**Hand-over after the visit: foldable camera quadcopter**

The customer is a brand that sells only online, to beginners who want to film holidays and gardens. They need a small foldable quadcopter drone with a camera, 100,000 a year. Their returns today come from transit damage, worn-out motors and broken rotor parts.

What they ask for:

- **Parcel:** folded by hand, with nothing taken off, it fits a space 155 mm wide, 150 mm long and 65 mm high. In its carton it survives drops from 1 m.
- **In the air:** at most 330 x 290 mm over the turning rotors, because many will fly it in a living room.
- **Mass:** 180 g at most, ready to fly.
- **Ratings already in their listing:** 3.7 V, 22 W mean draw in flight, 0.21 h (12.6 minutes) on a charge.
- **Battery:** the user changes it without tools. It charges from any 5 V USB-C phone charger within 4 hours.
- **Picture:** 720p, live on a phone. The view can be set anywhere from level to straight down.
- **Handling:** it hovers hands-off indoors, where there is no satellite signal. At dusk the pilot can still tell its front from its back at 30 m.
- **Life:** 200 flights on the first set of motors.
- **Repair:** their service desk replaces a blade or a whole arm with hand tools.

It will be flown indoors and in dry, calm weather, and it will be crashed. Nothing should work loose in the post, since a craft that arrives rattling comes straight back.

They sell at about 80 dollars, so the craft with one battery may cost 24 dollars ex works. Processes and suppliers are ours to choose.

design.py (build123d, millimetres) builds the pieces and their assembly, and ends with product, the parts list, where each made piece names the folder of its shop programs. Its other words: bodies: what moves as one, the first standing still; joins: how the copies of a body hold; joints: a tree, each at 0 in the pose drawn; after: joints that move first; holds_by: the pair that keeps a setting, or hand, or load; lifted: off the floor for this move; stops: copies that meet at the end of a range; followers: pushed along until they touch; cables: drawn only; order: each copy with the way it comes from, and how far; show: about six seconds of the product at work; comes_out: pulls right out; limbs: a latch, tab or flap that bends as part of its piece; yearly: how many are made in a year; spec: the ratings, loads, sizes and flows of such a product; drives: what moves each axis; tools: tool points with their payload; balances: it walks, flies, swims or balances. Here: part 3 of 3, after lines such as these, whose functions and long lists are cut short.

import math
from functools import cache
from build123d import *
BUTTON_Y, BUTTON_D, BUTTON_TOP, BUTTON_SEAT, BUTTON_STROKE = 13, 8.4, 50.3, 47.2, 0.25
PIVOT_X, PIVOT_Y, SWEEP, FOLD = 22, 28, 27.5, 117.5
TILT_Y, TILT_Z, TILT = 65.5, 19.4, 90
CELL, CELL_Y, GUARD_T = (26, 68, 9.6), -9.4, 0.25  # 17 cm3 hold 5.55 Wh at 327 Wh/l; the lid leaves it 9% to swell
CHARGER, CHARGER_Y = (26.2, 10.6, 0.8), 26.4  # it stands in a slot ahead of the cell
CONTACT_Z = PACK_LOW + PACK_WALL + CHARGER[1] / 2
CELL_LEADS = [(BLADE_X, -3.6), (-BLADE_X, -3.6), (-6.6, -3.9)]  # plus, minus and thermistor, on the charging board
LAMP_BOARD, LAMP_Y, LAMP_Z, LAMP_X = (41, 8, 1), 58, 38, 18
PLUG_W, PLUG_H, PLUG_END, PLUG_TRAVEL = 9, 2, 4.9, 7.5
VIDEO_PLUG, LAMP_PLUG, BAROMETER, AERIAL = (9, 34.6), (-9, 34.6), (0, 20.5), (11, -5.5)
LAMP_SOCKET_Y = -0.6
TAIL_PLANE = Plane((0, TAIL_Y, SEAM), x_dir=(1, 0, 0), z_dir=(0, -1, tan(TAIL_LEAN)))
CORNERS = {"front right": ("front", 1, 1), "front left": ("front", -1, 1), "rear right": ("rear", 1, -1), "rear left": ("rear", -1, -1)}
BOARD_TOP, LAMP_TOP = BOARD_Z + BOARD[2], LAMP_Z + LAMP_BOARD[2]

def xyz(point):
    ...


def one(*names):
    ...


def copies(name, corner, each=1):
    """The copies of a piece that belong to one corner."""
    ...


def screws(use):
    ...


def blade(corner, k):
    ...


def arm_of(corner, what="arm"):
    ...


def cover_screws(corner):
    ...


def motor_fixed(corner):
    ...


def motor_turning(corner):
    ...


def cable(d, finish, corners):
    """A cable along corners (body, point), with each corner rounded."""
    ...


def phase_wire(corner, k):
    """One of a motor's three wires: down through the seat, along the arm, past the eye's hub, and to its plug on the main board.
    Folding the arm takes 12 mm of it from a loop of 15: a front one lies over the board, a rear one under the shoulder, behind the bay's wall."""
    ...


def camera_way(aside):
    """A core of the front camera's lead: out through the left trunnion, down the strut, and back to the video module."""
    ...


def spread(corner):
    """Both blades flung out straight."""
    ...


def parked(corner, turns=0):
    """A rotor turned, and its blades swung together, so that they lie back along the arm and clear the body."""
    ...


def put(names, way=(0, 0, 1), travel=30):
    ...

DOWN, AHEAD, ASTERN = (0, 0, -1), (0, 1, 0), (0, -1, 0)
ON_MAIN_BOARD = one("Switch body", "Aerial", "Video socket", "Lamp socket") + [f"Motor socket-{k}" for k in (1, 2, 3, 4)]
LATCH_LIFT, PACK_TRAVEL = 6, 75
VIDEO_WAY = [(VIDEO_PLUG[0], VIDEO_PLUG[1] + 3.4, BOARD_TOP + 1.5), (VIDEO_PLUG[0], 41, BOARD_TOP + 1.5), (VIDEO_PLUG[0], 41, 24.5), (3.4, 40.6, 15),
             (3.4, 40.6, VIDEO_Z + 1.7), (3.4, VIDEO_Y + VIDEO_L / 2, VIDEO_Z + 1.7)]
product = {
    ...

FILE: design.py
    # Rails: VBAT, 3.7 V from the cell, 5 to 7 A in flight and 17 A at most, by 20 AWG leads and the 20 A blade connector to the main board's master switches;
    #   behind them VMOT for the drives and VSYS, 0.5 A, for all else; 3.3 V 0.1 A from the regulator;
    #   VBUS, 5 V 0.5 A from USB-C to the charger in the pack, which fills it in 3.5 hours, and stops when the cell's thermistor is too cold or too hot.
    # Each motor: its own controller and three-phase bridge on VMOT, by three 24 AWG FEP wires and a Pico-Lock plug. No brake, no encoder.
    #   The winding's 0.3 ohm would pass 12 A: the controller reads a shunt in each pulse, holds the current to 4.2 A (3.4 A rms in a wire), and cuts a blocked rotor.
    # Inertial sensor, barometer and radio: on the main board, 3.3 V. Lamps: VSYS, 15 mA, by two wires. Video module: VSYS and a serial line, by a four-core lead.
    # Front camera: fed and read by the video module, by a lead through the left trunnion;
    # The top button works the master switches through a push-button chip: held for a second, it cuts the drives and all else, whatever the firmware does.
    "cables": [
        *(phase_wire(c, k) for c in CORNERS for k in range(3)),
        *(cable(d, f"{colour} plastic", [("battery", (x, y, CONTACT_Z - down)) for y in (CELL_Y + CELL[1] / 2, CHARGER_Y)])
          for (x, down), d, colour in zip(CELL_LEADS, (1.4, 1.4, 0.6), ("red", "black", "white"))),
        # the lamp's sockets face each other, so that pin 1 of each meets pin 2 of the other: plus lies on the right at both ends
        *(cable(0.6, finish, [("body", p) for p in ((LAMP_PLUG[0] + dx, LAMP_PLUG[1] + 3.4, BOARD_TOP + 1.5), (LAMP_PLUG[0] + dx, 40.5, BOARD_TOP + 1.5),
                                                    (dx, 50, LAMP_TOP + 1.5), (dx, LAMP_Y + LAMP_SOCKET_Y - 3.4, LAMP_TOP + 1.5))])
          for dx, finish in ((0.5, "red plastic"), (-0.5, "black plastic"))),
        *(cable(0.6, f"{colour} plastic", [("body", (x + 1.5 - k, y, z)) for x, y, z in VIDEO_WAY]) for k, colour in enumerate(("red", "yellow", "white", "black"))),
        *(cable(0.5, f"{colour} plastic", camera_way(0.4 * (k - 1))) for k, colour in enumerate(("red", "white", "black"))),
    ],
    "order": [
        *({"group": c, "steps": [put([arm_of(c)]), put(motor_fixed(c) + motor_turning(c)), put(copies("Motor screw", c, 3), DOWN), put([arm_of(c, "cover")], DOWN), put(cover_screws(c), DOWN)]} for c in CORNERS),
        {"group": "pod", "steps": [put(one("Pod front")), put(one("Pod bezel"), AHEAD), put(one("Front camera"), ASTERN), put(one("Pod back"), ASTERN), put(screws("pod"), ASTERN), put(one("Friction ring"), (-1, 0, 0))]},
        {"group": "camera unit", "steps": [put(one("Camera cradle")), put(one("Video module")), put(["@pod"], travel=40), put(one("Camera yoke")), put(screws("drum"))]},
        {"group": "main board", "steps": [put(one("Main board")), put(one("Switch body", "Switch plunger")), put(ON_MAIN_BOARD[1:]), put(one("Battery plug"), DOWN), put(one("Power button"))]},
        {"group": "lamp board", "steps": [put(one("Lamp board")), put(["Lamp socket-2"])]},
        {"group": "top", "steps": [put(one("Top shell")), put(one("Right lens", "Left lens"), DOWN), put(one("Tail panel"), xyz(TAIL_PLANE.z_dir))]},
        {"group": "charger", "steps": [put(one("Charging board")), put(one("Battery socket", "USB socket"), AHEAD)]},
        {"group": "pack", "steps": [put(one("Battery case")), put(one("Cell guard")), put(one("Cell")), put(["@charger"]), put(one("Battery lid"))]},
        # each motor comes with its plug on: it passes through the arm's seat, a rear one also through the frame's window, and the video plug up through the deck
        put(one("Bottom shell")), put(["@rear right"]), put(["@rear left"]), put(one("Frame"), travel=40), put(screws("rear pivot"), DOWN),
        put(["@camera unit"], DOWN), put(screws("cradle") + ["Belly screw-1", "Belly screw-2"], DOWN),
        put(one("Barometer foam")), put(["@main board"]), put(screws("board")), put(["@lamp board"]), put(screws("lamp")),
        put(one("Video plug", "Lamp plug"), AHEAD, 4.6), put(["Lamp plug-2"], ASTERN, 4.6),
        # the detent's preload keeps a front arm on its post until the top shell caps it
        put(["@front right"], travel=45), put(["@front left"], travel=45),
        *(put(copies("Motor plug", c), (CORNERS[c][1], 0, 0), PLUG_TRAVEL) for c in CORNERS),
        put(["@top"]), put(screws("top"), DOWN, 48),
        put([blade(c, k) for c in CORNERS for k in (0, 1)], travel=10), put([f"Blade screw-{k + 1}" for k in range(8)], travel=10),
        put(["@pack"], ASTERN, PACK_TRAVEL),
    ],
    "show": [
        {"move": {"button": BUTTON_STROKE, **{name: angle for c in CORNERS for name, angle in spread(c).items()}}, "seconds": 0.4},
        {"move": {"button": 0, **{f"{c} rotor": 720 for c in CORNERS}, "tilt": TILT}, "light": True, "seconds": 1.4, "steady": True},
        {"move": {**{f"{c} rotor": 1440 for c in CORNERS}, "tilt": 0}, "light": True, "seconds": 1.4, "steady": True},
        {"move": {name: angle for c in CORNERS for name, angle in parked(c, 4).items()}, "seconds": 0.6},
        {"move": {"rear right fold": FOLD, "rear left fold": FOLD}, "seconds": 1.1},
        {"move": {"front right fold": FOLD, "front left fold": FOLD}, "seconds": 1.1},
    ],
    # Hovering takes 19 W and flying about 22; 12.6 minutes of that use 83% of the cell, and the rest is for landing.
    "spec": {"grams": 149, "volts": 3.7, "watts": 22, "run_hours": 0.21,
             # each rotor's full thrust, and the push that seats a small plug
             "loads": [*({"on": copies("Motor bell", c)[0], "newtons": 0.9, "way": [0, 0, 1]} for c in CORNERS), {"on": "Lamp socket-2", "newtons": 10, "way": AHEAD}]},
}
